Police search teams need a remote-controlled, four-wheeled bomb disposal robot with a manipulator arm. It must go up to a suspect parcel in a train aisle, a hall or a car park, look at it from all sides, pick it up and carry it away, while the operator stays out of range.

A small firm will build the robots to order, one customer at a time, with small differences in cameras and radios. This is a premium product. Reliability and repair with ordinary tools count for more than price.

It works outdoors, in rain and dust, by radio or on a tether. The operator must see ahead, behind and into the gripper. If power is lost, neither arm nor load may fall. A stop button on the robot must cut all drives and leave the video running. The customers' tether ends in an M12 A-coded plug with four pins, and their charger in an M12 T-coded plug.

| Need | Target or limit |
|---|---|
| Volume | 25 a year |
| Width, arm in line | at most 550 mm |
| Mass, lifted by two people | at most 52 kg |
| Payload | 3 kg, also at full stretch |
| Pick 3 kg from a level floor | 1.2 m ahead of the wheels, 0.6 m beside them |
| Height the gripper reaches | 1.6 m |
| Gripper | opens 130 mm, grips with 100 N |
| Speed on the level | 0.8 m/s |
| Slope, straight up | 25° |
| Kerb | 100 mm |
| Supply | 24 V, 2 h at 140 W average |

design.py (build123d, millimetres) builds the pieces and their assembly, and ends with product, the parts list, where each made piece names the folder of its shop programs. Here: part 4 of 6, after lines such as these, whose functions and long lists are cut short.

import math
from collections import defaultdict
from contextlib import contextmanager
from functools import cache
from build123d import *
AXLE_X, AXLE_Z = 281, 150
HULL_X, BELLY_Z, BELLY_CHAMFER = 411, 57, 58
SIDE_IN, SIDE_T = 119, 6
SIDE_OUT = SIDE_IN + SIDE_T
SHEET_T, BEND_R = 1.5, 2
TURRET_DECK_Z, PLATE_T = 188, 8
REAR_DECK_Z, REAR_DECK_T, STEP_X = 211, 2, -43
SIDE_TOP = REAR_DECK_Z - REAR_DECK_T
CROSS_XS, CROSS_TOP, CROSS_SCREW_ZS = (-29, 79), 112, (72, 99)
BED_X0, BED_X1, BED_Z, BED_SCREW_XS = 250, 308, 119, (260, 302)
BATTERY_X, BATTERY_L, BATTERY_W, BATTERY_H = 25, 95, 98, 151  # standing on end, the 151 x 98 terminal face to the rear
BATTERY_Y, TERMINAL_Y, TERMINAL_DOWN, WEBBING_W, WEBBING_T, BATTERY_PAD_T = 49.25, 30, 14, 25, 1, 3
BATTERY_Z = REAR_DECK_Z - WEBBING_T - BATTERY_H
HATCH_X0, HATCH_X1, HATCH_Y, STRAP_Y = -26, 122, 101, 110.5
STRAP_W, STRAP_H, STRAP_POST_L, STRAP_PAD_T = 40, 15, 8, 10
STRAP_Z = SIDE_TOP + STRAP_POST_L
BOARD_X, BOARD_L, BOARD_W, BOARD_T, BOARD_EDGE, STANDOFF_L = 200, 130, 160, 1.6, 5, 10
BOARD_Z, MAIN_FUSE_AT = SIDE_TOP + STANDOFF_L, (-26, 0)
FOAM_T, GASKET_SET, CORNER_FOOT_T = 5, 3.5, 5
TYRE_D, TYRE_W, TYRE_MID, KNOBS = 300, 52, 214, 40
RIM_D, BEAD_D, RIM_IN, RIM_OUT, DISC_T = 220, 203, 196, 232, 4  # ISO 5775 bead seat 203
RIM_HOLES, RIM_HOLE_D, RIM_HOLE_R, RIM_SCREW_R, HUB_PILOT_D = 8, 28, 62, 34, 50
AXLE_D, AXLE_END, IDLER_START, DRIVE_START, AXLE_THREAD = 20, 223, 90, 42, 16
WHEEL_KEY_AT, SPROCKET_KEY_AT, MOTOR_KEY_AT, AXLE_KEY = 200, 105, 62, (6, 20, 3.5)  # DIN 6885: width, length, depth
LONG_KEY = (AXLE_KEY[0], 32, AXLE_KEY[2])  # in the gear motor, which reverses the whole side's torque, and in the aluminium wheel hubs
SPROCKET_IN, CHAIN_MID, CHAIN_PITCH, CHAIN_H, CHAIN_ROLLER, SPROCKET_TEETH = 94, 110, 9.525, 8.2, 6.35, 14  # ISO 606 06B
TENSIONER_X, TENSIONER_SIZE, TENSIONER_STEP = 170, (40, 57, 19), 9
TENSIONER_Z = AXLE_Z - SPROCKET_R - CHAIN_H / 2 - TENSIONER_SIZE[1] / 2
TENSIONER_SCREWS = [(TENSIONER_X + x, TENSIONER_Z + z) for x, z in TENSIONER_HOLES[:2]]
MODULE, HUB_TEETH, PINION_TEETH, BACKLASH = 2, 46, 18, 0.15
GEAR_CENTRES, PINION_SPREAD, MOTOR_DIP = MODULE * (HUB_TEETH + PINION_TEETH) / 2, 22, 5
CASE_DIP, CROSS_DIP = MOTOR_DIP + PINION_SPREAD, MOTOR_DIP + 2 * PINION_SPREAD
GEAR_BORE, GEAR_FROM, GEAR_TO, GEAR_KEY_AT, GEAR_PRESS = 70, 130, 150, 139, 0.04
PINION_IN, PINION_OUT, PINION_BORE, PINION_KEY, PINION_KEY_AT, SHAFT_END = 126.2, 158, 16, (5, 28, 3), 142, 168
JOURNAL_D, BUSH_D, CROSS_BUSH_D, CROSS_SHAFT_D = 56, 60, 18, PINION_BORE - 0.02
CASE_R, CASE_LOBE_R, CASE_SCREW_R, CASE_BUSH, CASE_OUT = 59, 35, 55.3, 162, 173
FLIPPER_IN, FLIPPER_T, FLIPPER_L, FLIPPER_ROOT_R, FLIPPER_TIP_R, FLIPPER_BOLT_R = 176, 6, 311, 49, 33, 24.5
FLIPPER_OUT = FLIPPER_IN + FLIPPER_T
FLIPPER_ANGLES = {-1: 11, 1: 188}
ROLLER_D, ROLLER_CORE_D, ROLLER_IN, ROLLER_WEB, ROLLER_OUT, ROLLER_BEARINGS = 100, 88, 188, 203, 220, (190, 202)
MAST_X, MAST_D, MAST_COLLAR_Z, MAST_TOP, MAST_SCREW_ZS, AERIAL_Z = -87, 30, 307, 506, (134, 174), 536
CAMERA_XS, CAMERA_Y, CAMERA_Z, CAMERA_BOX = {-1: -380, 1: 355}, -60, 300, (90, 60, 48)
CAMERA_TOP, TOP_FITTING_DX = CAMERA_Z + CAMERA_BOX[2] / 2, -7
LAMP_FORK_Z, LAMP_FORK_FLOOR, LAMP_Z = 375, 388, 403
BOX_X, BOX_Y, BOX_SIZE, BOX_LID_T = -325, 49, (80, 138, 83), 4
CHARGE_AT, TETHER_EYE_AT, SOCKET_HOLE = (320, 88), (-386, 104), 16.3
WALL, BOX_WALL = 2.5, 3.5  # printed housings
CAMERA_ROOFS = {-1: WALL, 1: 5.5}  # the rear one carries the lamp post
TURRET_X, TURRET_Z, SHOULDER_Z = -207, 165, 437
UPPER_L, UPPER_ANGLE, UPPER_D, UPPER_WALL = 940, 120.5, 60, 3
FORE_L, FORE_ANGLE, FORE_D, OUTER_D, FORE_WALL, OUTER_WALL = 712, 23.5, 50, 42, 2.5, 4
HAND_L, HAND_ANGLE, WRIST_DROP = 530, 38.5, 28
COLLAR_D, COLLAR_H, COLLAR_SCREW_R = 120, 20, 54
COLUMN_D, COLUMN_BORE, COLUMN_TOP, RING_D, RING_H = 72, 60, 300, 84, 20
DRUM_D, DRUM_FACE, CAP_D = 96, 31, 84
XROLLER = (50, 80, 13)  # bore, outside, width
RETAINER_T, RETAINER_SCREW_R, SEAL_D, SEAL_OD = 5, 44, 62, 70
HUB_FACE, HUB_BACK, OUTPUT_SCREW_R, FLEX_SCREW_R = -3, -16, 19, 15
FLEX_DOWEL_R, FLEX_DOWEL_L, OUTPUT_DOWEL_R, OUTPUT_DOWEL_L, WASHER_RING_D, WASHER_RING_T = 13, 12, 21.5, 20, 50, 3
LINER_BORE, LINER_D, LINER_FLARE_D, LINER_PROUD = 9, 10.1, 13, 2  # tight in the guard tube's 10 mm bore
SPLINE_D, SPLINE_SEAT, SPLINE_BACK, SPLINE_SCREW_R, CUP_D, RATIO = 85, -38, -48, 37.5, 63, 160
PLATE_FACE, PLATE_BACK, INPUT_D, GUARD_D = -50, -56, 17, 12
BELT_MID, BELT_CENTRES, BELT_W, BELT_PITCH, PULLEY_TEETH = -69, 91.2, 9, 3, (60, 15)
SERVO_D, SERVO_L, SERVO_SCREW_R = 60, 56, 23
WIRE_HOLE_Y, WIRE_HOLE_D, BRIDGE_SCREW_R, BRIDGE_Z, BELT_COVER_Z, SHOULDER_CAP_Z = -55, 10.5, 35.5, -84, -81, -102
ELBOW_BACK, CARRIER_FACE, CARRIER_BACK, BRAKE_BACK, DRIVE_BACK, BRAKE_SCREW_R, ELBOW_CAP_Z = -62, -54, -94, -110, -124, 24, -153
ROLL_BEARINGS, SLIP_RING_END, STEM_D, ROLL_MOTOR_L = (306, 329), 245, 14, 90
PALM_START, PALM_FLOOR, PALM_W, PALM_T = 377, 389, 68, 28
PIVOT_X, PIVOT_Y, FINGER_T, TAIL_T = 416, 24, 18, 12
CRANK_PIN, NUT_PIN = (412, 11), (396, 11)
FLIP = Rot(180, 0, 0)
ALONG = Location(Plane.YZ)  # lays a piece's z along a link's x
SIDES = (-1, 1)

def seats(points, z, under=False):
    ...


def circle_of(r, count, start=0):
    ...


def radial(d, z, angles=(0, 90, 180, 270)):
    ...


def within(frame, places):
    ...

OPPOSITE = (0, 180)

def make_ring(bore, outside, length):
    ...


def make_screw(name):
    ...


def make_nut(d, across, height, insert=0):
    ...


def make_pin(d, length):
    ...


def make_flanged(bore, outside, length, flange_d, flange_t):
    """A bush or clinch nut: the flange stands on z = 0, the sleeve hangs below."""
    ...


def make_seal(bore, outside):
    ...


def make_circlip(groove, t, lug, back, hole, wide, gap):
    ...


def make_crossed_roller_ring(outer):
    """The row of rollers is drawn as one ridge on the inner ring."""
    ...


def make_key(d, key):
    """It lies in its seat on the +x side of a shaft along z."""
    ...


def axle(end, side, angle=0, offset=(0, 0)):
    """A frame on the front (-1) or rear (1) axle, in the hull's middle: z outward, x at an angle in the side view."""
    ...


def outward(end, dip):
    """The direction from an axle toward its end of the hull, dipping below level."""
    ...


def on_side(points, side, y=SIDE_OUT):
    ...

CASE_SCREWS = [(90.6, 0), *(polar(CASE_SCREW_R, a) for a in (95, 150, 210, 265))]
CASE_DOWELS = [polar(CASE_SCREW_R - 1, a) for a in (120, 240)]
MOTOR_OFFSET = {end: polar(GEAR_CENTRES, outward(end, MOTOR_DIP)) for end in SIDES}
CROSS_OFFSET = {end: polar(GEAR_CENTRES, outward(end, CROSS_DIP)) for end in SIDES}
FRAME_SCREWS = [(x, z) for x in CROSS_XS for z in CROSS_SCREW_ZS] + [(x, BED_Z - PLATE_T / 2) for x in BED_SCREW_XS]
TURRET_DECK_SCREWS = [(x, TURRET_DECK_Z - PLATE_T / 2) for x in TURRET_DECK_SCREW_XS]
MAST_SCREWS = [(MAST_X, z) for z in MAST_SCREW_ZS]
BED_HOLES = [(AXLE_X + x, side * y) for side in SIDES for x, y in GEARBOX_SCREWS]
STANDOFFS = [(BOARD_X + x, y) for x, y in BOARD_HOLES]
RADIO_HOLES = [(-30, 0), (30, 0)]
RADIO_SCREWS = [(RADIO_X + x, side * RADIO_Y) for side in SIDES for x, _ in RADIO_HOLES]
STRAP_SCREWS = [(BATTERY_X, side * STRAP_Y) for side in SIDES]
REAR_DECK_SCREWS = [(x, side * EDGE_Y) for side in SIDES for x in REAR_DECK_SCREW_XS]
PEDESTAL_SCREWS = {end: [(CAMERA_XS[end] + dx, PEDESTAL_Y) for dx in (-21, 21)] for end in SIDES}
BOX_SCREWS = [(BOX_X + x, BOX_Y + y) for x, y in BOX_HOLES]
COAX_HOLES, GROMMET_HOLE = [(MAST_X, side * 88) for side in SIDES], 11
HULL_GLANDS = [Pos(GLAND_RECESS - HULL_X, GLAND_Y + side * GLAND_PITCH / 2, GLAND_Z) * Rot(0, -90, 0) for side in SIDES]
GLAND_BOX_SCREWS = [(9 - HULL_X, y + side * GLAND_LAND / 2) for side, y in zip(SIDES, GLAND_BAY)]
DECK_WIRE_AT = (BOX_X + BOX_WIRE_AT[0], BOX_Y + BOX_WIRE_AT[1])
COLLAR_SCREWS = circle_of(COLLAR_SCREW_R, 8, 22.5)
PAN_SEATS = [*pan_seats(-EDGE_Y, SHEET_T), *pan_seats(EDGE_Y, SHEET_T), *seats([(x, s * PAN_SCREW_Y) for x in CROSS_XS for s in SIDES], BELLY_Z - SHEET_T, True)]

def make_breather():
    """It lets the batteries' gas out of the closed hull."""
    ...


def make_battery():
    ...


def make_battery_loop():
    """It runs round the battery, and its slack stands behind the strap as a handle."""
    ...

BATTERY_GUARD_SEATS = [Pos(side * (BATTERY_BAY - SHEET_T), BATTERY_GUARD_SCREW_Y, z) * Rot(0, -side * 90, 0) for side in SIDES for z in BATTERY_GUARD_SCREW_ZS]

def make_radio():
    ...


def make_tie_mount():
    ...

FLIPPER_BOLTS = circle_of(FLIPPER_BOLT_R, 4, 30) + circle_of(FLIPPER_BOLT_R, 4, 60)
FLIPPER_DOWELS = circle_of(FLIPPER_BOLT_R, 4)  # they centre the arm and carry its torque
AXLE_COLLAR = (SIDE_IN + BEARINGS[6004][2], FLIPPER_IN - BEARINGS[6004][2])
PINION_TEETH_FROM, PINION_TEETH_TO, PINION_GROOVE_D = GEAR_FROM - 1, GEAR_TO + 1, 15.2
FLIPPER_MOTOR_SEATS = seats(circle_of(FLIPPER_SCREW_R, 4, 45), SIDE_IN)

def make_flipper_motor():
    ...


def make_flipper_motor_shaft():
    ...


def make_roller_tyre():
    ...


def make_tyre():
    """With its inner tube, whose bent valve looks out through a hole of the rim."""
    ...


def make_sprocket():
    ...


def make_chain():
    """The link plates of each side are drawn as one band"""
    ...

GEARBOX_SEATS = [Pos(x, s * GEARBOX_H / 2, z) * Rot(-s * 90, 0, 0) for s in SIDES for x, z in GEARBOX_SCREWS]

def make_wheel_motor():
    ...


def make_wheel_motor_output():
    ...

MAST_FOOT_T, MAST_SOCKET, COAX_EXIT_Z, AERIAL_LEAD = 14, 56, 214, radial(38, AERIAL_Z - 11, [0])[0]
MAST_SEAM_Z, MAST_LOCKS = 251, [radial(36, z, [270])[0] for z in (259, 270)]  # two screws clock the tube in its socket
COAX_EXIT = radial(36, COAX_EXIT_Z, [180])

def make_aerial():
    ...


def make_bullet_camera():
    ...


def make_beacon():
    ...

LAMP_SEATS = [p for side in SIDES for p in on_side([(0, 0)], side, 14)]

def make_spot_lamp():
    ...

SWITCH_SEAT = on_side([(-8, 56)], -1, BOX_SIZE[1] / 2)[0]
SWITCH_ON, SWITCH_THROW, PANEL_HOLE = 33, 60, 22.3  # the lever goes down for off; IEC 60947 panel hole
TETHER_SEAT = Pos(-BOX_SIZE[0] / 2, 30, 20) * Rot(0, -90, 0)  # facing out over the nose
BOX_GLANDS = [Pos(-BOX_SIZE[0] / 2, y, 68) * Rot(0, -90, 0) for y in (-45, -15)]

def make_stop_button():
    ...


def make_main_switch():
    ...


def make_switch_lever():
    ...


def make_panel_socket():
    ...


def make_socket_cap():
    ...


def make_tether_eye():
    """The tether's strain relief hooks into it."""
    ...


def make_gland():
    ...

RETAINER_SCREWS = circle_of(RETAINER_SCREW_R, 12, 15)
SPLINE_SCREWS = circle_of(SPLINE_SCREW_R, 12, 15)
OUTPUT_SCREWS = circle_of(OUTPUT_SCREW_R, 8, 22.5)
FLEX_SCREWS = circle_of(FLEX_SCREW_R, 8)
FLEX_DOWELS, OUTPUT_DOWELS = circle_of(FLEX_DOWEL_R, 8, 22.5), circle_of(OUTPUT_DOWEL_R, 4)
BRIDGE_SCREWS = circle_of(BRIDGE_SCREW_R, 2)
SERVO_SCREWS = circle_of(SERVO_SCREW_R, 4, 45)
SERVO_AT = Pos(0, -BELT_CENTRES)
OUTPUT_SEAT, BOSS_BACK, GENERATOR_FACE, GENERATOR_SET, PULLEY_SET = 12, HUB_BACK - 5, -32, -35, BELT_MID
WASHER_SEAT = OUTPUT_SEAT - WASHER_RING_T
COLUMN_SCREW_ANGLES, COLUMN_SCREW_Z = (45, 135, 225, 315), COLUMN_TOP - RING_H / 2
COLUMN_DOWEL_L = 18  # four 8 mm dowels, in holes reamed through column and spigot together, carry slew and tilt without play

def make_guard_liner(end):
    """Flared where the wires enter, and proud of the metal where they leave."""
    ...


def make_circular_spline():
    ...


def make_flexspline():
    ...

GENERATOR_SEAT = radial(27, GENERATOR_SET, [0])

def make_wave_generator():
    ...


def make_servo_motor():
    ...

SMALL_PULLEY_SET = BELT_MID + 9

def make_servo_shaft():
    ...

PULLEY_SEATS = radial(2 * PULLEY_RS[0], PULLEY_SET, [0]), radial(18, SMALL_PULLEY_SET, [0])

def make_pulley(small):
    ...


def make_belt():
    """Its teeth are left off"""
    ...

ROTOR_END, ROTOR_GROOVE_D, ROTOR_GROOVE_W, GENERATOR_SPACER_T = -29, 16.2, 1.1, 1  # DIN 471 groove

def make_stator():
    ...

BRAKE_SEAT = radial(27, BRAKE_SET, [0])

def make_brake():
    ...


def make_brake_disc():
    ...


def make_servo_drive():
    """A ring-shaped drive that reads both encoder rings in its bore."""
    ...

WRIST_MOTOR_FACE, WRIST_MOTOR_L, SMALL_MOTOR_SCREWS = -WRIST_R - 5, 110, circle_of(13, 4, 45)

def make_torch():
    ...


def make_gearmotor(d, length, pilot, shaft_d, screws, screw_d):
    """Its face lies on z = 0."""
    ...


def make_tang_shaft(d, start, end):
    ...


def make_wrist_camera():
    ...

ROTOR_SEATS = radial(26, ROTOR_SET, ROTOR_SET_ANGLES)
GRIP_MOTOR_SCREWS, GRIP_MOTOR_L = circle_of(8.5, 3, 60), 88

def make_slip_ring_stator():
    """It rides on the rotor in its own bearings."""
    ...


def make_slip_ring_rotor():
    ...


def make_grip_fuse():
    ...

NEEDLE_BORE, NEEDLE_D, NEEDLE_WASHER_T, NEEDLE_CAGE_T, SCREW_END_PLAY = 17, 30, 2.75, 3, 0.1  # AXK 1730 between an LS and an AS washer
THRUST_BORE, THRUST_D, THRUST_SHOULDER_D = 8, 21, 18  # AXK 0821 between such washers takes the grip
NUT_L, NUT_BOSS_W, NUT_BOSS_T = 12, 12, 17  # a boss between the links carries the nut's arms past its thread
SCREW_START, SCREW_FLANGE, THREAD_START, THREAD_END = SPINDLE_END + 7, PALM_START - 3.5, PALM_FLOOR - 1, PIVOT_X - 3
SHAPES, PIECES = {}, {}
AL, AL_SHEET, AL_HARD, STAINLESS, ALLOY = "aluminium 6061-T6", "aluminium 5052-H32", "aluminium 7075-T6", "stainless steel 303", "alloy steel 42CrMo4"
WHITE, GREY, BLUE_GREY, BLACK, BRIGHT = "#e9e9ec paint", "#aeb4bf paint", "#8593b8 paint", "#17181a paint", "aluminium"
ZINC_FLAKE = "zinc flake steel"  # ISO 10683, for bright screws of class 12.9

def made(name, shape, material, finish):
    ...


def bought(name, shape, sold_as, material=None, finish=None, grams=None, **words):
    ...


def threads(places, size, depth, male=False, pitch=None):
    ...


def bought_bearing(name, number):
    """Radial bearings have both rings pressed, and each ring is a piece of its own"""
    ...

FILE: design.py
def list_pieces():
    for material, finish, names in (
        (AL, BLUE_GREY, "Side plate, Turret deck, Gear case"),
        (AL_SHEET, BLUE_GREY, "Belly pan, Rear deck"),
        (AL_SHEET, GREY, "Cover top, Near cover side, Far cover side, Corner foot"),
        (AL_SHEET, BRIGHT, "Battery strap, Battery guard"),
        (AL, WHITE, "Rim, Elbow housing, Forearm root, Wrist housing, Roll head, Torch holder, Camera bracket"),
        (AL, GREY, "Shoulder housing, Drive plate"),
        (AL, "#6b7280 paint", "Hub cap, Wheel hub"),
        (AL, BLACK, "Column ring, Reducing bush, Gripper mount"),
        (AL, BRIGHT, "Cross member, Motor bed, Mast base, Mast tube, Lamp post, Turret housing, Turret collar, Turret column, Bearing retainer, Guard tube, Elbow guard tube, Upper arm root, "
                     "Upper tube, Tube liner, End shield, Motor carrier, Forearm tube, Outer tube, Motor disc, Bearing carrier, Worm cap, Hand cone, Hand barrel"),
        (AL_HARD, "#a4abc6 paint", "Flipper arm"),
        (AL_HARD, WHITE, "Wrist fork"),
        (AL_HARD, BRIGHT, "Flipper hub, Roll spindle, Palm, Finger"),
        (STAINLESS, "stainless steel", "Front axle, Rear axle, Roller stub, Input shaft, Rotor shaft, Wrist shaft, Lead screw"),
        ("stainless steel 304", "stainless steel", "Finger link"),
        ("wear steel 450 HB", "blackened steel", "Clamp ring, Washer ring"),
        (ALLOY, "blackened steel", "Flipper gear, Pinion, Cross shaft, Output hub"),
        (ALLOY, "steel", "Worm"),
        ("phosphor bronze", "bronze", "Worm wheel, Lead nut"),
        ("acetal (POM)", "black plastic", "Roller, Chain tensioner"),
        ("rubber EPDM", "black rubber", "Finger pad"),
        ("foam", "black rubber", "Battery pad, Strap pad, Cover gasket, Belt gasket, Motor gasket, Root gasket"),
        ("PA12", WHITE, "Front camera housing, Rear camera housing, Camera lid, Lamp fork, Switch box lid, Elbow cap, Root cover, Accessory clamp, Torch bracket, Torch rest, Wrist camera housing"),
        ("PA12", GREY, "Switch box, Belt cover, Motor cover, Camera pod"),
        ("PA12", "black plastic", "Mast head, Encoder bridge, Upper band, Forearm band, Camera rail, Cable guide"),
        ("PA12", BLUE_GREY, "Gland box"),
        ("FR4", "green plastic", "Main board"),
    ):
        for name in names.split(", "):
            made(name, globals()["make_" + name.lower().replace(" ", "_")](), material, finish)
    PIECES["Lead screw"]["threads"] = threads([Pos(0, 0, THREAD_END)], 8, THREAD_END - THREAD_START, True)
    PIECES["Lamp post"]["threads"] = threads([Pos(0, 0, -3.5)], 12, 9, True)
    PIECES["Lead nut"]["threads"] = threads([ALONG * Pos(0, 0, NUT_PIN[0] + NUT_L / 2)], 8, NUT_L)

    def motor(name, case, shaft, sold_as, grams, holes):
        bought(name, case, sold_as, "steel", "black paint", grams[0], threads=holes)
        bought(f"{name} output", shaft, sold_as, "steel", "steel", grams[1])

    small_holes = tuple(SMALL_MOTOR_SCREWS)
    motor("Wheel motor", make_wheel_motor(), make_wheel_motor_output(), "brushless bevel-planetary gear motor 24 V 250 W, 50 to 1, 65 rpm, 30 N m, hollow output, with encoder, spring brake and CAN drive", (1810, 190), threads(GEARBOX_SEATS, 5, 10))
    motor("Flipper motor", make_flipper_motor(), make_flipper_motor_shaft(), "brushless planetary gear motor 63 mm, 24 V 130 W, 12.5 rpm, 70 N m, shaft with two keys, with multi-turn absolute encoder, spring brake and CAN drive", (2080, 120), threads(FLIPPER_MOTOR_SEATS, 5, 12))
    motor("Servo motor", make_servo_motor(), make_servo_shaft(), "flat brushless servo motor 60 mm, 24 V 150 W, 0.45 N m at 3200 rpm, with multi-turn absolute encoder, 0.6 N m spring brake and CAN drive", (542, 18), threads(seats(SERVO_SCREWS, PLATE_FACE, True), 4, 8))
    motor("Wrist motor", make_gearmotor(32, WRIST_MOTOR_L, 16, 8, small_holes, 3), make_tang_shaft(8, 4.5, 10.5), "brushless planetary gear motor 32 mm, 24 V 70 W, 100 rpm, 4.5 N m, with multi-turn absolute encoder, spring brake and CAN drive", (412, 8), threads(seats(small_holes, 0), 3, 6))
    motor("Roll motor", make_gearmotor(32, ROLL_MOTOR_L, 16, 10, small_holes, 3), make_tang_shaft(10, 8.5, 17.5), "brushless planetary gear motor 32 mm, 24 V 20 W, 10 rpm, 8 N m, with absolute encoder, spring brake that holds 12 N m at the shaft, and CAN drive", (364, 16), threads(seats(small_holes, 0), 3, 6))
    motor("Grip motor", make_gearmotor(22, GRIP_MOTOR_L, 12, 6, tuple(GRIP_MOTOR_SCREWS), 2), make_tang_shaft(6, 6, 13), "brushless planetary gear motor 22 mm, 24 V 20 W, 60 rpm, 2.4 N m, shaft with two flats, with encoder and current-limited CAN drive", (165, 5), threads(seats(GRIP_MOTOR_SCREWS, 0), 2, 6))

    reducer = "strain wave reducer, high-torque cup component set 25, 160 to 1, 140 N m average, 229 N m peak, hollow wave generator, boss for screws and dowels"
    bought("Circular spline", make_circular_spline(), reducer, "cast iron", "grey steel", 190)
    bought("Flexspline", make_flexspline(), reducer, "alloy steel", "bright steel", 84)
    bought("Wave generator", make_wave_generator(), reducer, "bearing steel", "bright steel", 126, threads=threads(GENERATOR_SEAT, 4, 5))
    for name, grams in (("inner", 113), ("outer", 157)):
        bought(f"Output bearing {name} ring", make_crossed_roller_ring(name == "outer"), "crossed roller bearing 50 x 80 x 13, split outer ring, 20.9 kN", "bearing steel", "ground steel", grams)
    for name, number in (("Axle bearing", 6004), ("Roller bearing", 6001), ("Input bearing", 6803), ("Worm bearing", 7000), ("Wrist bearing", 6804), ("Roll bearing", 6806)):
        bought_bearing(name, number)
    for name, shape, grams in (("Elbow stator", make_stator(), 240), ("Elbow rotor", make_ring(19.85, 38, 20), 100)):
        bought(name, shape, "frameless torque motor 60 x 20, 24 V 90 W, 0.95 N m", "steel", "copper", grams)
    brake = "spring-applied brake 1 N m, 24 V, slim, bore 17, 56 x 16"
    bought("Elbow brake", make_brake(), brake, "steel", "blackened steel", 150)
    bought("Elbow brake disc", make_brake_disc(), brake, "steel", "steel", 30, threads=threads(BRAKE_SEAT, 4, 5))
    drive = "ring servo drive 24 V 8 A, supply and CAN looped through, with brake output, motor encoder and absolute output encoder"
    bought("Elbow servo drive", make_servo_drive(), drive, "FR4", "green plastic", 60)
    bought("Rotor encoder ring", make_ring(INPUT_D + 0.05, 24, 4), "magnetic encoder ring 24, bore 17", "steel", "blackened steel", 6)
    bought("Output encoder ring", make_ring(GUARD_D + 0.05, 24, 5), "magnetic encoder ring 24, bore 12, absolute 17 bit", "steel", "blackened steel", 10)
    bought("Encoder reader", make_ring(25, 36, 5), "absolute magnetic encoder reader, ring type, 36 mm", "FR4", "green plastic", 8)
    for name, small, grams in (("Large pulley", False, 75), ("Small pulley", True, 10)):
        bought(name, make_pulley(small), f"timing pulley HTD 3M, {PULLEY_TEETH[small]} teeth, 9 mm belt", "aluminium", BRIGHT, grams, threads=threads(PULLEY_SEATS[small], 4, 5 if small else 19.5))
    bought("Belt", make_belt(), "timing belt HTD 3M, 9 wide, endless, 300 long", "rubber", "black rubber", 7)
    bought("Sprocket", make_sprocket(), "sprocket 06B-1, 14 teeth, bore 20, keyway 6", "steel C45", "steel", 110)
    bought("Chain", make_chain(), "roller chain 06B-1, simplex, 132 pitches", "steel", "grey steel", 510)
    bought("Tyre", make_tyre(), "pneumatic tyre 12 x 2.0 (50-203), block tread, with inner tube", "rubber", "black rubber", 520)
    bought("Roller tyre", make_roller_tyre(), "polyurethane stretch-on tyre 100 x 32, with inner rib", "TPU", "#7d8386 plastic", 65)
    bought("Hub bush", make_flanged(JOURNAL_D, BUSH_D, SIDE_T, 67, 2), "flanged polymer bush 56 x 60 x 8", "PA6", "#c9b458 plastic", 6)
    bought("Cross shaft bush", make_flanged(PINION_BORE + 0.06, CROSS_BUSH_D, SIDE_T, 24, 1), "flanged PTFE-lined bush 16 x 18 x 7", "bronze", "bronze", 4)
    for name, bore, outside in (("Hub seal", JOURNAL_D, 64), ("Joint seal", SEAL_D, SEAL_OD), ("Column seal", COLUMN_D, COLUMN_D + 8)):
        bought(name, make_seal(bore, outside), f"rotary shaft seal {bore} x {outside} x 4, NBR", "rubber NBR", "black rubber", 6)
    bought("Axle key", make_key(AXLE_D, AXLE_KEY), "parallel key DIN6885 A 6 x 6 x 20", "steel C45", "steel", 5)
    bought("Long axle key", make_key(AXLE_D, LONG_KEY), "parallel key DIN6885 A 6 x 6 x 32", "steel C45", "steel", 9)
    bought("Pinion key", make_key(PINION_BORE, PINION_KEY), "parallel key DIN6885 A 5 x 5 x 28", "steel C45", "steel", 5)
    for name, d, groove, t, *lugs in (("Pinion circlip", PINION_BORE, PINION_GROOVE_D, 1, 3.7, 2.2, 1.7, 3.4, 3.4), ("Axle circlip", 20, 19, 1.2, 4, 2.6, 2, 4, 3.6), ("Spindle circlip", 30, 28.6, 1.5, 5, 3.5, 2, 4, 4.2),
                                      ("Generator circlip", INPUT_D, ROTOR_GROOVE_D, 1, 3.8, 2.3, 1.7, 3.4, 3.3)):
        bought(name, make_circlip(groove, t, *lugs), f"shaft circlip DIN 471 {d} x {t}, groove {groove} x {t + 0.1:.1f}", "spring steel", "blackened spring steel")
    bought("Generator spacer", make_ring(INPUT_D + 0.1, 19.9, GENERATOR_SPACER_T), "inner ring spacer 17 x 20 x 1", "steel", "steel", 0.6)
    bought("Worm shim", make_ring(10.1, 14.8, 2), "shim ring DIN 988 10 x 15 x 2", "steel", "steel", 2)
    thrust = "needle thrust bearing AXK 0821 with washers LS 0821 and AS 0821, 8 x 21 x 5.75, 7.2 kN"
    bought("Thrust bearing shaft washer", make_ring(THRUST_BORE, THRUST_D - 0.2, NEEDLE_WASHER_T), thrust, "bearing steel", "steel", 6)
    bought("Thrust bearing housing washer", make_ring(THRUST_BORE + 0.2, THRUST_D, NEEDLE_CAGE_T), thrust, "bearing steel", "steel", 4)  # with the cage
    needles = "needle thrust bearing AXK 1730 with washers LS 1730 and AS 1730, 17 x 30 x 5.75, 12 kN"
    bought("Opening bearing housing washer", make_ring(NEEDLE_BORE + 0.2, NEEDLE_D, NEEDLE_WASHER_T), needles, "bearing steel", "steel", 10)
    bought("Opening bearing shaft washer", make_ring(NEEDLE_BORE, NEEDLE_D - 0.2, NEEDLE_CAGE_T), needles, "bearing steel", "steel", 8)  # with the cage
    slip = "through-bore slip ring, bore 14, 4 ways, 2 A, with set screw collar and torque tabs"
    bought("Slip ring stator", make_slip_ring_stator(), slip, "PA6", "black plastic", 18)
    bought("Slip ring rotor", make_slip_ring_rotor(), slip, "aluminium", "brass", 14, threads=threads(ROTOR_SEATS, 3, 6))
    for name, d, length in (("Case dowel", 4, 12), ("Flipper dowel", 4, 2 * FLIPPER_T), ("Stator pin", 3, 12), ("Link pin", 4, FINGER_T), ("Finger pin", 6, PALM_T)):
        bought(name, make_pin(d, length), f"ISO2338 {d}x{length}")
    for name, d, length in (("Flexspline dowel", 3, FLEX_DOWEL_L), ("Output dowel", 4, OUTPUT_DOWEL_L)):
        bought(name, make_pin(d, length), f"hardened dowel pin {d} m6 x {length}, steel, ISO 8734", "bearing steel", "ground steel")
    for name, end in (("Guard liner", BRIDGE_Z), ("Elbow guard liner", DRIVE_BACK)):
        bought(name, make_guard_liner(end), f"PTFE sleeving {LINER_BORE} x {LINER_D}, {HUB_FACE + LINER_PROUD - end} long, one end flared", "PTFE", "white plastic")
    bought("Column dowel", make_pin(8, COLUMN_DOWEL_L), f"ISO2338 8x{COLUMN_DOWEL_L}", finish="blackened steel")
    bought("Roller washer", make_ring(6.4, 18, 1.6), "large washer 6.4 x 18 x 1.6", "steel", "zinc steel", 3)
    bought("Wrist washer", make_ring(5.3, 18, 1.6), "large washer 5.3 x 18 x 1.6", "steel", "blackened steel", 3)
    bought("Lock nut", make_nut(6, 10, 5.2, 1.8), "ISO7040 M6")
    bought("Pan nut", make_nut(5, 8, 4.7, 1.5), "ISO7040 M5")
    bought("Stud nut", make_nut(12, 18, 6), "ISO4035 M12")
    for name, d, across in (("Switch nut", 22, 26), ("Socket nut", 16, 19)):
        bought(name, make_nut(d, across, 4), f"panel nut M{d} x 1.5", "brass", "chrome", threads=threads([Pos(0, 0, 4)], d, 4))
    bought("Clinch nut", make_flanged(4, 5.4, 0.9, 7.9, 2), "CLINCH M4")
    bought("Standoff", make_ring(3, 4.2, STANDOFF_L), f"STANDOFF M3x{STANDOFF_L}")
    bought("Strap post", make_ring(4, 7.1, STRAP_POST_L), f"STANDOFF M4x{STRAP_POST_L}")
    bought("Battery", make_battery(), "LiFePO4 battery 12.8 V 15 Ah, 151 x 98 x 95, M5 terminals, with BMS for 45 A without end, 80 A for 5 s, and series use", "ABS", "black plastic", 2000)
    bought("Battery loop", make_battery_loop(), "sewn polyester webbing loop 25 x 1, 570 round", "fabric", "black fabric", 12)
    for name, sold_as in (("Data radio", "CAN radio modem 12 V 3 W"), ("Video radio", "video transmitter 12 V 6 W")):
        bought(name, make_radio(), sold_as, "aluminium", "dark grey paint", 150, threads=threads(seats(RADIO_HOLES, 0, True), 3, 8))
    bought("Aerial", make_aerial(), "puck aerial 32 x 20 with coax lead", "ASA", "white plastic", 25, threads=threads([FLIP], 5, 8))
    bought("Camera", make_bullet_camera(), "sealed bullet camera 28 mm, 12 V 1.5 W", "aluminium", "black paint", 45)
    bought("Wrist camera", make_wrist_camera(), "camera module with nine-LED lamp, 12 V 3 W", "ABS", "black plastic", 70)
    bought("Torch", make_torch(), "pocket torch 25 x 142, self-contained, side switch", "aluminium", "black paint", 95)
    bought("Spot lamp", make_spot_lamp(), "sealed LED spot lamp 12 V 2 W", "aluminium", "white paint", 45, threads=threads(LAMP_SEATS, 4, 6))
    bought("Beacon", make_beacon(), "green LED beacon 12 V 1 W, M12 stud", "PC", "#0f7a62 plastic", 60, threads=threads([Pos()], 12, 10, True))
    bought("Stop button", make_stop_button(), "short-body emergency stop switch, 22 mm hole, 40 mm head, IP65, 2 NC 24 V 3 A", "PA6", "red plastic", 55, threads=threads([Pos()], 22, 14, True))
    switch = "rotary cam switch 22 mm with lever, off-on, 60 degree throw with detents, 24 V 10 A"
    bought("Main switch", make_main_switch(), switch, "aluminium", "chrome", 35, threads=threads([Pos()], 22, 14, True))
    bought("Main switch lever", make_switch_lever(), switch, "aluminium", "chrome", 55)
    for name, sold_as in (("Tether socket", "M12 A, 4 pins"), ("Charge socket", "M12 T, 63 V 12 A")):
        bought(name, make_panel_socket(), f"circular connector {sold_as}, panel, front mount", "brass", "chrome", 20, threads=threads([Pos()], 16, 10, True) + threads([Pos(0, 0, 13)], 12, 8, pitch=1))
    bought("Socket cap", make_socket_cap(), "sealing cap for M12 sockets", "PA6", "black plastic", 2, threads=threads([Pos()], 12, 7, True, 1))
    bought("Tether eye", make_tether_eye(), "eye bolt M6 x 8, stainless", "stainless steel 316", "stainless steel", 22, threads=threads([Pos()], 6, 8, True))
    bought("Gland", make_gland(), "GLAND M12", finish="black plastic")
    bought("Gland nut", make_nut(12, 15, 3), "gland lock nut M12 x 1.5", "PA6", "black plastic", threads=threads([Pos(0, 0, 3)], 12, 3, pitch=1.5))
    for name, bore, hole, length, lip in (("Grommet", 6.2, GROMMET_HOLE, 5, 2), ("Cable bush", 4.6, GROMMET_HOLE, PLATE_T, 2), ("Edge bush", 6, 8, 6, 1), ("Small bush", 4.5, 6, 3.5, 1), ("Plate bush", 9, WIRE_HOLE_D, 6, 1)):
        bought(name, make_flanged(bore, hole, length, hole + 2 * lip, lip), f"push-in cable grommet, hole {hole}, set in sealant", "rubber EPDM", "black rubber")
    bought("Breather", make_breather(), "membrane vent M12 x 1.5, IP67", "PA6", "grey plastic", 3, threads=threads([Pos()], 12, 8, True, 1.5))
    bought("Grip fuse", make_grip_fuse(), "resettable fuse 30 V, 1.1 A hold", "PA6", "yellow plastic", 1)
    bought("Cover spacer", make_ring(4.3, 10, GASKET_SET), f"round spacer 4.3 x 10 x {GASKET_SET}", "aluminium", BRIGHT)
    bought("Tie mount", make_tie_mount(), "adhesive cable tie mount 16 x 16", "PA6", "black plastic")


# ======================================================================== assembly, in the order of work
PLACES, BODIES, JOINS, BENCHES = defaultdict(list), defaultdict(list, hull=[]), [], [[]]
JOINTS, COUPLES, LOOPS, DRIVES, HOLDS = [], [], [], [], {}
X, Y, Z = Vector(1, 0, 0), Vector(0, 1, 0), Vector(0, 0, 1)

SIDE_VIEW = Location(Plane.XZ)  # a link's z points to the near side
UPPER = Pos(TURRET_X, 0, SHOULDER_Z) * SIDE_VIEW * Rot(0, 0, UPPER_ANGLE)
FORE = UPPER * Pos(UPPER_L, 0) * Rot(0, 0, FORE_ANGLE - UPPER_ANGLE)
WRIST = FORE * Pos(FORE_L, -WRIST_DROP)
HAND = WRIST * Rot(0, 0, HAND_ANGLE - FORE_ANGLE)
DRUM = Pos(0, 0, -DRUM_FACE) * FLIP  # a drum's output looks to the far side
TURRET = Pos(TURRET_X, 0, TURRET_Z) * Rot(0, 0, 90)
SHOULDER = Pos(TURRET_X, 0, SHOULDER_Z) * SIDE_VIEW * Rot(0, 0, 180) * DRUM
ELBOW = UPPER * Pos(UPPER_L, 0) * Rot(0, 0, 180) * DRUM
TURRET_MOTOR, SHOULDER_MOTOR = TURRET * SERVO_AT * Rot(0, 0, 180), SHOULDER * SERVO_AT
BOX = Pos(BOX_X, BOX_Y, TURRET_DECK_Z)
BOX_LID = BOX * Pos(0, 0, BOX_SIZE[2])
CHARGE_SEAT = Pos(*CHARGE_AT, REAR_DECK_Z)
BATTERIES = [Pos(BATTERY_X, side * BATTERY_Y, BATTERY_Z) for side in SIDES]
END_NAMES, SIDE_NAMES = {-1: "front", 1: "rear"}, {-1: "near", 1: "far"}
FLIPPER_TRAVEL = {-1: {"range": [0, 205]}, 1: {"range": [0, 220], "after": {"front near flipper": 120}}}  # stowed, the rear pair lies under the front pair
WHEEL_ANGLES = {-1: 90 - 360 / SPROCKET_TEETH, 1: 90 + 3 * 360 / SPROCKET_TEETH}
VALVE_ANGLES = {-1: WHEEL_ANGLES[-1], 1: WHEEL_ANGLES[1] + 360 / RIM_HOLES}


def way(frame, direction=Z):
    return (frame * Pos(direction)).position - frame.position


def copies(name):
    return [place * SHAPES[name] for place in PLACES[name]]


def fit(name, body, place, **joins):
    """One more copy of a piece, on a body; joins are such as press="Side plate-1"."""
    PLACES[name].append(place)
    copy = f"{name}-{len(PLACES[name])}"
    BODIES[body].append(copy)
    JOINS.extend([copy, other, kind] for kind, other in joins.items())
    return copy


def put(names, *moves, **words):
    """A step of the order. The moves lead from the place outward."""
    if len(moves) == 1:
        words |= {"from": list(moves[0].normalized()), "travel": round(moves[0].length)}
    elif moves:
        words["path"] = [list(move) for move in moves]
    BENCHES[-1].append({"put": names, **words})
    return names


def mount(name, body, place, *moves, **joins):
    """Fits one copy, which comes from its own +z unless moves are given."""
    return put([fit(name, body, place, **joins)], *(moves or [way(place) * 80]))[0]


def sealed(copy, *others):
    JOINS.extend([copy, other, "glue"] for other in others)


def screws(name, sold_as, body, places, travel=50, finish="zinc steel"):
    """Every screw that goes into metal is set with medium thread lock."""
    bought(name, make_screw(sold_as), sold_as, finish=finish)
    steps = defaultdict(list)
    for place in places:
        steps[tuple(round(v, 6) + 0 for v in way(place))].append(fit(name, body, place))
    for direction, names in steps.items():
        put(names, Vector(direction) * travel)


def set_screw(body, frame, d, z, length):
    """On the flat of a shaft of diameter d."""
    screws(f"Set screw M4x{length}, thread lock", f"ISO4026 M4x{length}", body, within(frame, radial(d - 1 + 2 * length, z, [0])))


def bearing(name, inner, outer, place, move, on=None, seat=None):
    rings = [fit(f"{name} inner ring", inner, place, **({"press": on} if on else {})), fit(f"{name} outer ring", outer, place, **({"press": seat} if seat else {}))]
    return put(rings, move)


def motor(name, body, place, output_body, output_place, *moves):
    return put([fit(name, body, place), fit(f"{name} output", output_body, output_place)], *moves)


@contextmanager
def group(name, *moves):
    """What is fitted within is built aside, and then put in as one."""
    BENCHES.append([])
    yield
    steps = BENCHES.pop()
    BENCHES[-1].append({"group": name, "steps": steps})
    put(["@" + name], *moves)


def hinge(name, on, frame, moves=None, axis=None, **words):
    """A range is kept by the drive from its encoder; arm and flippers have no hard stops"""
    JOINTS.append({"name": name, "type": "hinge", "on": on, "moves": moves or name, "at": list(frame.position), "axis": list(way(frame) if axis is None else axis), **words})


def drive(joint, by, rated, peak, speed, brake=True):
    DRIVES.append({"joint": joint, "by": by, "rated": rated, "peak": peak, "speed": speed, "brake": brake})


def spot(frame, *point):
    return [round(v, 1) for v in (frame * Pos(*point)).position]


def tie(copy, frame):
    """A cable tie on the frame's origin, round wires that run along its x."""
    return {"tie": copy, "at": spot(frame), "along": list(way(frame, X))}


def tie_mounts(body, on, places):
    for name, seat in places.items():
        HOLDS[name] = tie(mount("Tie mount", body, seat, way(seat) * 40, glue=on), seat * Pos(0, 0, 7))


def grommet(name, piece, body, seat, **joins):
    HOLDS[name] = {"by": mount(piece, body, seat, **joins), "at": spot(seat, 0, 0, -2), "along": list(way(seat))}


def gland(name, seat, wall):
    HOLDS[name] = {"by": mount("Gland", "hull", seat), "at": spot(seat, 0, 0, 7), "along": list(way(seat))}
    mount("Gland nut", "hull", seat * Pos(0, 0, -wall) * FLIP, -way(seat) * 9, Z * 80)


def plate_of(side):
    return f"Side plate-{SIDES.index(side) + 1}"


def build_frame():
    for x in CROSS_XS:
        mount("Cross member", "hull", Pos(x, 0, 0) * ALONG, Z * 100)
    for name, angle in zip(SIDE_NAMES.values(), OPPOSITE[::-1]):
        frame = Pos(BATTERY_X, 0) * Rot(0, 0, angle)
        with group(f"{name} battery guard", Z * 80):
            guard = mount("Battery guard", "hull", frame)
            for seat in within(frame, BATTERY_GUARD_SEATS):
                mount("Clinch nut", "hull", seat, way(seat) * 20, press=guard)
        screws("Guard screw", "ISO7380 M4x12", "hull", [frame * seat * FLIP * Pos(0, 0, SHEET_T + PLATE_T) for seat in BATTERY_GUARD_SEATS])
    mount("Motor bed", "hull", Pos())
    for side, y in zip(SIDES, (-SIDE_IN, SIDE_OUT)):
        mount("Side plate", "hull", Pos(0, y, 0) * SIDE_VIEW, Y * side * 40)
        screws("Frame screw", "ISO7380 M4x16", "hull", on_side(FRAME_SCREWS, side))


def meshing(end, dip):
    """The angle of a pinion that turns a gap toward the flipper hub's tooth."""
    line = outward(end, dip)
    return line + 180 + (line - FLIPPER_ANGLES[end]) * HUB_TEETH / PINION_TEETH + 180 / PINION_TEETH


def two_keys(name, body, frame, place):
    for turned in (frame * Rot(0, 0, angle) for angle in OPPOSITE):
        mount(name, body, turned * place, way(turned, X) * 8, way(frame) * 60)


def keyed_pinion(body, frame, shaft):
    two_keys("Pinion key", body, frame, Pos(0, 0, PINION_KEY_AT))
    pinion = mount("Pinion", body, frame)
    mount("Pinion circlip", body, frame * Pos(0, 0, PINION_OUT), snap=shaft)
    return pinion


def build_flipper_drive(end):
    """The motor turns the hub on its side; a cross shaft takes the turn to the other hub."""
    name = END_NAMES[end]
    flipper = {side: f"{name} {SIDE_NAMES[side]} flipper" for side in SIDES}
    cross, output, driven = f"{name} cross shaft", f"{name} flipper motor", -1
    on_shaft = {side: axle(end, side, meshing(end, CROSS_DIP), CROSS_OFFSET[end]) for side in SIDES}
    at_motor, on_motor = (axle(end, driven, angle, MOTOR_OFFSET[end]) for angle in (0, meshing(end, MOTOR_DIP)))
    by = motor("Flipper motor", "hull", at_motor, output, on_motor, -way(at_motor) * 52, Z * 120)
    screws("Flipper motor screw", "ISO10642 M5x16", "hull", within(at_motor * Pos(0, 0, SIDE_T), FLIPPER_MOTOR_SEATS))
    motor_pinion = keyed_pinion(output, on_motor, by[1])
    for side in SIDES:
        mount("Cross shaft bush", "hull", on_shaft[side] * Pos(0, 0, SIDE_OUT), press=plate_of(side))
    cross_shaft = mount("Cross shaft", cross, on_shaft[1], Y * 360)
    pinions, gears = {}, {}
    for side in SIDES:
        wheel = f"{name} {SIDE_NAMES[side]} wheel"
        frame, case, turning = (axle(end, side, angle) for angle in (FLIPPER_ANGLES[end], outward(end, CASE_DIP), WHEEL_ANGLES[end]))
        out = way(frame)
        pinions[side] = keyed_pinion(cross, on_shaft[side], cross_shaft)
        mount("Hub bush", "hull", frame * Pos(0, 0, SIDE_OUT), press=plate_of(side))
        with group(f"{wheel} axle", out * 120):
            hub = mount("Flipper hub", flipper[side], frame)
            two_keys("Axle key", flipper[side], frame, Pos((GEAR_BORE - AXLE_D) / 2, 0, GEAR_KEY_AT))
            gears[side] = mount("Flipper gear", flipper[side], frame, -out * 50, press=hub)
            shaft = fit(f"{name.capitalize()} axle", wheel, turning)
            bearing("Axle bearing", wheel, flipper[side], frame * Pos(0, 0, SIDE_IN), -out * 30, shaft, hub)
            put([shaft], out * 160)
            bearing("Axle bearing", wheel, flipper[side], frame * Pos(0, 0, AXLE_COLLAR[1]), out * 80, shaft, hub)
        put([fit("Case dowel", "hull", p, press=plate_of(side)) for p in within(case, seats(CASE_DOWELS, SIDE_IN))], out * 120)
        with group(f"{flipper[side]} case", out * 120):
            cover = mount("Gear case", "hull", case)
            sealed(cover, plate_of(side))
            mount("Hub bush", "hull", case * Pos(0, 0, CASE_BUSH) * FLIP, press=cover)
            for seat in [on_shaft[side]] + [at_motor] * (side == driven):
                mount("Cross shaft bush", "hull", seat * Pos(0, 0, CASE_BUSH) * FLIP, press=cover)
            mount("Hub seal", "hull", case * Pos(0, 0, CASE_OUT - 5), press=cover)
        screws("Case screw", "ISO4762 M4x12", "hull", within(case, seats(CASE_SCREWS, SIDE_OUT + SIDE_T)))
        hinge(flipper[side], "hull", frame * Pos(0, 0, 145), axis=Y * end, **(FLIPPER_TRAVEL[end] if side == driven else {}))
        hinge(wheel, "hull", frame * Pos(0, 0, 145), axis=Y)  # its bearings sit in the flipper's hub, on the same axis
    hinge(cross, "hull", on_shaft[1])
    hinge(output, "hull", on_motor * Pos(0, 0, SIDE_IN))
    COUPLES.extend([{"follows": output, "drive": flipper[driven], "ratio": end * HUB_TEETH / PINION_TEETH, "between": [motor_pinion, gears[driven]]},
                    {"follows": cross, "drive": flipper[driven], "ratio": -end * HUB_TEETH / PINION_TEETH, "between": [pinions[driven], gears[driven]]},
                    {"follows": flipper[-driven], "drive": cross, "ratio": -end * PINION_TEETH / HUB_TEETH, "between": [gears[-driven], pinions[-driven]]}])
    drive(flipper[driven], by, 130, 195, 29)


def build_wheel_drive(side):
    wheels, sprockets = {end: f"{END_NAMES[end]} {SIDE_NAMES[side]} wheel" for end in SIDES}, {}
    for end in SIDES:
        frame, inward = axle(end, side, WHEEL_ANGLES[end]), -Y * side
        mount("Axle key", wheels[end], frame * Pos(0, 0, SPROCKET_KEY_AT), way(frame, X) * 10, Z * 100)
        sprockets[end] = mount("Sprocket", wheels[end], frame, inward * 82, Z * 120)
        mount("Axle circlip", wheels[end], frame * Pos(0, 0, SPROCKET_IN - 1.2), inward * 60, Z * 120, snap=f"{END_NAMES[end].capitalize()} axle-{SIDES.index(side) + 1}")
    mount("Long axle key", wheels[1], frame * Pos(0, 0, MOTOR_KEY_AT), way(frame, X) * 10, Z * 100)
    by = motor("Wheel motor", "hull", axle(1, side), wheels[1], frame, inward * 52, Z * 120)
    # The gearbox centres itself on the axle, and is shimmed to the bed before its screws are tightened
    screws("Gearbox screw", "ISO4762 M5x16", "hull", seats([p for p in BED_HOLES if p[1] * side > 0], BED_Z - PLATE_T, True), 80)
    chain, = put([fit("Chain", "hull", Pos(0, side * CHAIN_MID, AXLE_Z) * SIDE_VIEW)], in_place="threaded")  # closed with its connecting link
    inside = on_side([(TENSIONER_X, TENSIONER_Z)], -side, -SIDE_IN)[0]
    mount("Chain tensioner", "hull", inside, -Z * 80)
    screws("Tensioner screw, thread lock", "ISO4762 M5x25", "hull", on_side(TENSIONER_SCREWS, -side, TENSIONER_SIZE[2] - SIDE_IN), 30)
    COUPLES.append({"follows": wheels[-1], "drive": wheels[1], "between": [sprockets[-1], sprockets[1]], "belt": chain})
    drive(wheels[1], by, 30, 60, 390)


def build_wheel(end, side):
    corner = f"{END_NAMES[end]} {SIDE_NAMES[side]}"
    flipper, wheel, roller = f"{corner} flipper", f"{corner} wheel", f"{corner} roller"
    frame, turning = axle(end, side, FLIPPER_ANGLES[end]), axle(end, side, WHEEL_ANGLES[end])
    tip, out = frame * Pos(FLIPPER_L, 0), way(frame)
    with group(flipper, out * 80):
        arm = mount("Flipper arm", flipper, frame * Pos(0, 0, FLIPPER_IN))
        put([fit("Flipper dowel", flipper, p, press=arm) for p in within(frame, seats(FLIPPER_DOWELS, FLIPPER_IN - FLIPPER_T))], out * 30)
        stub = mount("Roller stub", flipper, tip)
        with group(roller, out * 50):
            core = mount("Roller", roller, tip)
            mount("Roller tyre", roller, tip, press=core)
            for z, direction in zip(ROLLER_BEARINGS, SIDES):
                bearing("Roller bearing", flipper, roller, tip * Pos(0, 0, z), out * direction * 40, stub, core)
        mount("Roller washer", flipper, tip * Pos(0, 0, ROLLER_BEARINGS[1] + 8))
        screws("Roller bolt", "ISO4762 M6x45", flipper, [tip * Pos(0, 0, ROLLER_BEARINGS[1] + 9.6)], 70)
        mount("Lock nut", flipper, tip * Pos(0, 0, FLIPPER_IN) * FLIP)
    screws("Flipper screw", "ISO4762 M4x16 12.9", flipper, within(frame, seats(FLIPPER_BOLTS, FLIPPER_OUT)), 70, ZINC_FLAKE)
    mount("Long axle key", wheel, turning * Pos(0, 0, WHEEL_KEY_AT), way(turning, X) * 5, out * 60)
    mount("Wheel hub", wheel, turning)
    mount("Hub cap", wheel, turning)
    screws("Axle screw, thread lock", "ISO7380 M8x20", wheel, [turning * Pos(0, 0, RIM_OUT - 2)], finish="blackened steel")
    with group(wheel, out * 80):
        rim = axle(end, side, VALVE_ANGLES[end])
        mount("Tyre", wheel, rim, -out * 80, press=mount("Rim", wheel, rim))  # levered on, and held by its air pressure
    screws("Rim screw", "ISO4762 M4x10", wheel, within(turning, seats(circle_of(RIM_SCREW_R, RIM_HOLES), TYRE_MID + DISC_T)), finish="grey steel")
    hinge(roller, flipper, tip * Pos(0, 0, 200))


def output_stage(name, fixed, moving, frame, turned):
    """Bearing, hub and strain wave set of a drum joint. turned is the drum's frame on the moving link."""
    out = way(frame)
    with group(f"{name} output", out * 40):
        hub = mount("Output hub", moving, turned)
        put([fit("Flexspline dowel", moving, p, press=hub) for p in within(turned, seats(FLEX_DOWELS, BOSS_BACK + 0.3))], -out * 30)
        put([fit("Output dowel", moving, p, press=hub) for p in within(turned, seats(OUTPUT_DOWELS, WASHER_SEAT - 1 - OUTPUT_DOWEL_L))], out * 30)
        bearing("Output bearing", moving, fixed, turned * Pos(0, 0, -XROLLER[2]), out * 30, hub)
    mount("Joint seal", fixed, frame * Pos(0, 0, 0.5), press=mount("Bearing retainer", fixed, frame))
    screws("Retainer screw", "ISO10642 M3x12 12.9", fixed, within(frame, seats(RETAINER_SCREWS, RETAINER_T)), finish=ZINC_FLAKE)
    cup = mount("Flexspline", moving, turned, -out * 70)
    mount("Clamp ring", moving, turned * Pos(0, 0, BOSS_BACK) * FLIP)
    screws("Flexspline screw", "ISO4762 M6x20 12.9", moving, within(turned, seats(FLEX_SCREWS, BOSS_BACK - WASHER_RING_T, True)), 70, "blackened steel")
    mount("Circular spline", fixed, frame, -out * 50)
    return hub, cup

def belt_stage(name, fixed, moving, frame, at_motor, hub, cup):
    """The drive plate of turret and shoulder, with input shaft, motor, belt and output encoder."""
    out, shaft_body, motor_body = way(frame), f"{name} input", f"{name} motor"
    with group(f"{name} drive", -out * 90):
        plate = mount("Drive plate", fixed, frame)
        mount("Plate bush", fixed, frame * Pos(0, WIRE_HOLE_Y, PLATE_BACK) * FLIP, glue=plate)
        shaft = fit("Input shaft", shaft_body, frame)
        bearing("Input bearing", shaft_body, fixed, frame * Pos(0, 0, SPLINE_BACK - 5), out * 30, shaft, plate)
        with group(shaft_body, out * 50):  # a sleeve backs the inner ring through the second seat, which is still empty
            put([shaft], out * 50)
            generator = mount("Wave generator", shaft_body, frame, -out * 60)
            set_screw(shaft_body, frame, INPUT_D, GENERATOR_SET, 5)
        bearing("Input bearing", shaft_body, fixed, frame * Pos(0, 0, SPLINE_BACK - 12), -out * 30, shaft, plate)  # pressed by both rings, with shaft and plate on a stepped anvil
        large = mount("Large pulley", shaft_body, frame, -out * 40)
        set_screw(shaft_body, frame, INPUT_D, PULLEY_SET, 12)
        by = motor("Servo motor", fixed, at_motor, motor_body, at_motor, out * 50)
        screws("Motor screw", "ISO7380 M4x12", fixed, within(at_motor, seats(SERVO_SCREWS, PLATE_BACK, True)))
        small = mount("Small pulley", motor_body, at_motor, -out * 40)
        set_screw(motor_body, at_motor, 8, SMALL_PULLEY_SET, 5)
        belt, = put([fit("Belt", fixed, frame)], in_place="wound")  # endless: slipped over the pulleys with the motor slid in
    screws("Spline screw", "ISO4762 M4x25 12.9", fixed, within(frame, seats(SPLINE_SCREWS, PLATE_BACK, True)), finish=ZINC_FLAKE)
    tube = mount("Guard tube", moving, frame, -out * 100, glue=hub)  # a sleeve centres it while the glue cures
    mount("Output encoder ring", moving, frame * Pos(0, 0, BRIDGE_Z + 0.5), -out * 30, glue=tube)
    mount("Guard liner", moving, frame, -out * 100, press=tube)
    with group(f"{name} encoder", -out * 50):
        mount("Encoder reader", fixed, frame * Pos(0, 0, BRIDGE_Z), glue=mount("Encoder bridge", fixed, frame))
    screws("Long screw", "ISO4762 M3x35", fixed, within(frame, seats(BRIDGE_SCREWS, BRIDGE_Z - 3, True)))
    hinge(shaft_body, fixed, frame * Pos(0, 0, PLATE_BACK))
    hinge(motor_body, fixed, at_motor * Pos(0, 0, PLATE_FACE))
    COUPLES.extend([{"follows": shaft_body, "drive": name, "ratio": -RATIO, "between": [generator, cup], "unit": True},
                    {"follows": motor_body, "drive": shaft_body, "between": [small, large], "belt": belt}])
    return by


def output_screws(body, turned, travel=50):
    mount("Washer ring", body, turned * Pos(0, 0, WASHER_SEAT), way(turned) * travel)
    screws("Output screw", "ISO4762 M6x25 12.9", body, within(turned, seats(OUTPUT_SCREWS, OUTPUT_SEAT)), travel, "blackened steel")


def camera_eye(end):
    return Pos(CAMERA_XS[end] + end * CAMERA_BOX[0] / 2, CAMERA_Y, CAMERA_Z - 2) * Rot(0, end * 90, 0)


LAMP = Pos(CAMERA_XS[1] + TOP_FITTING_DX - 2, CAMERA_Y, LAMP_Z)


def build_camera_head(end):
    top = Pos(CAMERA_XS[end] + TOP_FITTING_DX, CAMERA_Y, CAMERA_TOP)
    with group(f"{END_NAMES[end]} camera", Z * 150):
        housing = mount(f"{END_NAMES[end].capitalize()} camera housing", "hull", Pos())
        sealed(housing, "Rear deck-1" if end > 0 else "Turret deck-1")
        stud = mount("Beacon" if end < 0 else "Lamp post", "hull", top)
        sealed(stud, housing)
        mount("Stud nut", "hull", top * Pos(0, 0, -CAMERA_ROOFS[end]) * FLIP, -Z * 12, Y * 60)
        mount("Camera", "hull", camera_eye(end), glue=housing)  # bedded in silicone, as all cameras are
        if end > 0:
            fork = mount("Lamp fork", "hull", top * Pos(0, 0, -CAMERA_TOP), glue=stud)
            mount("Small bush", "hull", top * Pos(0, 0, LAMP_FORK_FLOOR - CAMERA_TOP), glue=fork)
            mount("Spot lamp", "hull", LAMP)  # aimed by hand before its screws are tightened
            screws("Short screw, thread lock", "ISO7380 M4x8", "hull", [LAMP * seat * Pos(0, 0, 4) for seat in LAMP_SEATS])
    screws("Pedestal screw", "TAPPING 4.2x19", "hull", seats(PEDESTAL_SCREWS[end], SIDE_TOP if end > 0 else TURRET_DECK_Z - PLATE_T, True))


LOOP_NAMES = ("bus", "video")  # the two loops outside the nose carry the tether's signals, and nothing that drives or stops the robot
TURRET_DECK_TIES = {"near step": (-54, -62, 0), "far step": (-54, 62, 0), "beside turret": (-197, 74, 0), "nose": (-340, 80, 0), "near nose": (-385, -62, 90), "far nose": (-376, 40, 90)}
REAR_DECK_TIES = {"near gap front": (-5, -STRAP_Y), "near gap rear": (55, -STRAP_Y), "far gap front": (-5, STRAP_Y), "far gap rear": (55, STRAP_Y),
                  "tail": (262, 32), "hatch": (150, 32), "near tail": (295, -88), "near hatch": (155, -88)}


def build_turret_deck():
    with group("turret deck", Z * 160):
        deck, under = mount("Turret deck", "hull", Pos()), Pos(0, 0, TURRET_DECK_Z - PLATE_T)
        tie_mounts("hull", deck, {name: under * Pos(x, y) * Rot(180, 0, turn) for name, (x, y, turn) in TURRET_DECK_TIES.items()})
        for name, seat in zip(SIDE_NAMES.values(), seats(COAX_HOLES, TURRET_DECK_Z)):
            grommet(f"{name} coax", "Cable bush", "hull", seat, glue=deck)
        with group("gland box", -Z * 60):
            sealed(mount("Gland box", "hull", Pos()), deck)
            for name, seat in zip(LOOP_NAMES, HULL_GLANDS):
                gland(f"hull {name}", seat, BOX_WALL)
        screws("Pedestal screw", "TAPPING 4.2x19", "hull", seats(GLAND_BOX_SCREWS, TURRET_DECK_Z))
        with group("turret unit", -Z * 60):
            mount("Turret housing", "hull", TURRET)
            hub, cup = output_stage("turret", "hull", "turret", TURRET, TURRET)
            drive("turret", belt_stage("turret", "hull", "turret", TURRET, TURRET_MOTOR, hub, cup), 140, 229, 30)
        collar = Pos(TURRET_X, 0, TURRET_DECK_Z)
        mount("Column seal", "hull", collar * Pos(0, 0, COLLAR_H - 3), press=mount("Turret collar", "hull", collar))
        sealed("Turret collar-1", deck)
        screws("Collar screw", "ISO4762 M6x30", "hull", within(collar, seats(COLLAR_SCREWS, COLLAR_H - 6)))
        build_camera_head(-1)
        with group("switch box", Y * 60, Z * 200):
            sealed(mount("Switch box", "hull", BOX), deck)
            for name, seat in zip(LOOP_NAMES, within(BOX, BOX_GLANDS)):
                gland(f"box {name}", seat, BOX_WALL)
            mount("Tether socket", "hull", BOX * TETHER_SEAT)
            switch = BOX * SWITCH_SEAT * Rot(0, 0, SWITCH_ON)
            parts = put([fit("Main switch", "hull", switch), fit("Main switch lever", "main switch", switch)], way(switch) * 80)
            hinge("main switch", "hull", switch, range=[-SWITCH_THROW, 0], holds_by=parts)
            for nut, seat, back in (("Socket nut", BOX * TETHER_SEAT, 12), ("Switch nut", switch, 24)):
                mount(nut, "hull", seat * Pos(0, 0, -BOX_WALL) * FLIP, -way(seat) * back, Z * 80)
        mount("Tether eye", "hull", Pos(*TETHER_EYE_AT, TURRET_DECK_Z))
        screws("Box screw", "ISO4762 M4x12", "hull", seats(BOX_SCREWS, TURRET_DECK_Z + 4), 120)
        grommet("box floor", "Cable bush", "hull", Pos(*DECK_WIRE_AT, TURRET_DECK_Z), glue=deck)
    for side in SIDES:
        screws("Frame screw", "ISO7380 M4x16", "hull", on_side(TURRET_DECK_SCREWS, side))


def build_rear_deck():
    with group("rear deck", Z * 60):
        deck = mount("Rear deck", "hull", Pos())
        tie_mounts("hull", deck, dict(zip(REAR_DECK_TIES, seats(REAR_DECK_TIES.values(), SIDE_TOP, True))))
        put([fit("Strap post", "hull", p, press=deck) for p in seats(STRAP_SCREWS, SIDE_TOP)], -Z * 40)
        put([fit("Standoff", "hull", p, press=deck) for p in seats(STANDOFFS, SIDE_TOP)], -Z * 40)
        for name, side in (("Data radio", -1), ("Video radio", 1)):
            mount(name, "hull", radio_frame(side))
        screws("Sheet screw", "ISO7380 M3x8", "hull", seats(RADIO_SCREWS, SIDE_TOP, True))
        build_camera_head(1)
        mount("Charge socket", "hull", CHARGE_SEAT)
        mount("Socket nut", "hull", CHARGE_SEAT * Pos(0, 0, -REAR_DECK_T) * FLIP)
        mount("Socket cap", "hull", CHARGE_SEAT * Pos(0, 0, 13))
    screws("Sheet screw", "ISO7380 M3x8", "hull", seats(REAR_DECK_SCREWS, REAR_DECK_Z))
    mount("Main board", "hull", Pos(BOARD_X, 0, BOARD_Z))
    screws("Sheet screw", "ISO7380 M3x8", "hull", seats(STANDOFFS, BOARD_Z + BOARD_T))


def close_hull():
    mount("Belly pan", "hull", Pos(), -Z * 170)
    screws("Sheet screw", "ISO7380 M3x8", "hull", PAN_SEATS)
    for side in SIDES:
        sealed(plate_of(side), "Turret deck-1", "Rear deck-1", "Belly pan-1")
    sealed("Belly pan-1", "Turret deck-1", "Rear deck-1", "Gland box-1")  # beads of it also close the rear deck's lip and the small lids
    for name, place in zip(SIDE_NAMES.values(), BATTERIES):
        pads = put([fit("Battery pad", "hull", place * Pos(0, side * 33, BELLY_Z - BATTERY_Z), glue="Belly pan-1") for side in SIDES], Z * 200)
        with group(f"{name} battery", Z * 200):
            battery = mount("Battery", "hull", place)
            mount("Battery loop", "hull", place, Y * 80, rests=battery)  # it hangs on the case until the strap pinches it
        JOINS.extend([battery, pad, "rests"] for pad in pads)  # the strap then presses it down
    with group("battery strap", Z * 80):
        strap = mount("Battery strap", "hull", Pos(0, 0, STRAP_Z))
        put([fit("Strap pad", "hull", Pos(BATTERY_X, side * BATTERY_Y, STRAP_Z - STRAP_PAD_T), glue=strap) for side in SIDES], -Z * 30)
    screws("Short screw, thread lock", "ISO7380 M4x8", "hull", seats(STRAP_SCREWS, STRAP_Z + SHEET_T))


def mast_frame(side):
    return Pos(MAST_X, side * SIDE_OUT) * Rot(0, 0, side * 90)


def build_mast(side):
    frame = mast_frame(side)
    with group(f"{SIDE_NAMES[side]} mast foot", Z * 80):
        mount("Edge bush", "hull", frame * COAX_EXIT[0], glue=mount("Mast base", "hull", frame))
    screws("Mast screw", "ISO7380 M5x20", "hull", on_side(MAST_SCREWS, side, SIDE_OUT + MAST_FOOT_T))
    tube = mount("Mast tube", "hull", frame)
    screws("Short screw, thread lock", "ISO7380 M4x8", "hull", within(frame, MAST_LOCKS), 15)
    screws("Mast set screw", "ISO4026 M5x6", "hull", within(frame, radial(MAST_D + 12, 294, [0])))
    mount("Mast head", "hull", frame, glue=tube)
    mount("Aerial", "hull", frame * radial(38, AERIAL_Z, [0])[0])
    screws("Aerial screw", "ISO4762 M5x25", "hull", within(frame, radial(0, AERIAL_Z, [180])))


def build_shoulder():
    mount("Turret column", "turret", TURRET)
    output_screws("turret", TURRET, 160)
    mount("Column ring", "turret", Pos(TURRET_X, 0, COLUMN_SCREW_Z) * Rot(0, 0, 90))
    with group("shoulder unit", Z * 60):
        mount("Shoulder housing", "turret", SHOULDER)
        hub, cup = output_stage("shoulder", "turret", "upper arm", SHOULDER, UPPER * DRUM)
        # 140 N m is the reducer's limit for the average load, 229 for each start and stop. Stretched level with its payload, the arm asks 180; motor and belt give 200, the brake holds 380.
        drive("shoulder", belt_stage("shoulder", "turret", "upper arm", SHOULDER, SHOULDER_MOTOR, hub, cup), 140, 229, 15)
        sealed("Drive plate-2", "Shoulder housing-1")
        tie_mounts("turret", "Servo motor-2", {"shoulder motor": SHOULDER_MOTOR * Pos(0, -2, PLATE_FACE + SERVO_L) * Rot(0, 0, 90)})
    screws("Column screw", "ISO7380 M5x20", "turret", within(TURRET, radial(RING_D, COLUMN_SCREW_Z - TURRET_Z, COLUMN_SCREW_ANGLES)), 22)
    for seat in within(TURRET, radial(RING_D - 0.4 - 2 * COLUMN_DOWEL_L, COLUMN_SCREW_Z - TURRET_Z)):
        JOINS.append([mount("Column dowel", "turret", seat, way(seat) * 22, press="Turret column-1"), "Shoulder housing-1", "press"])
    hinge("turret", "hull", TURRET, range=[-180, 180])
    hinge("shoulder", "turret", SHOULDER, "upper arm", range=[UPPER_ANGLE - 180, UPPER_ANGLE])
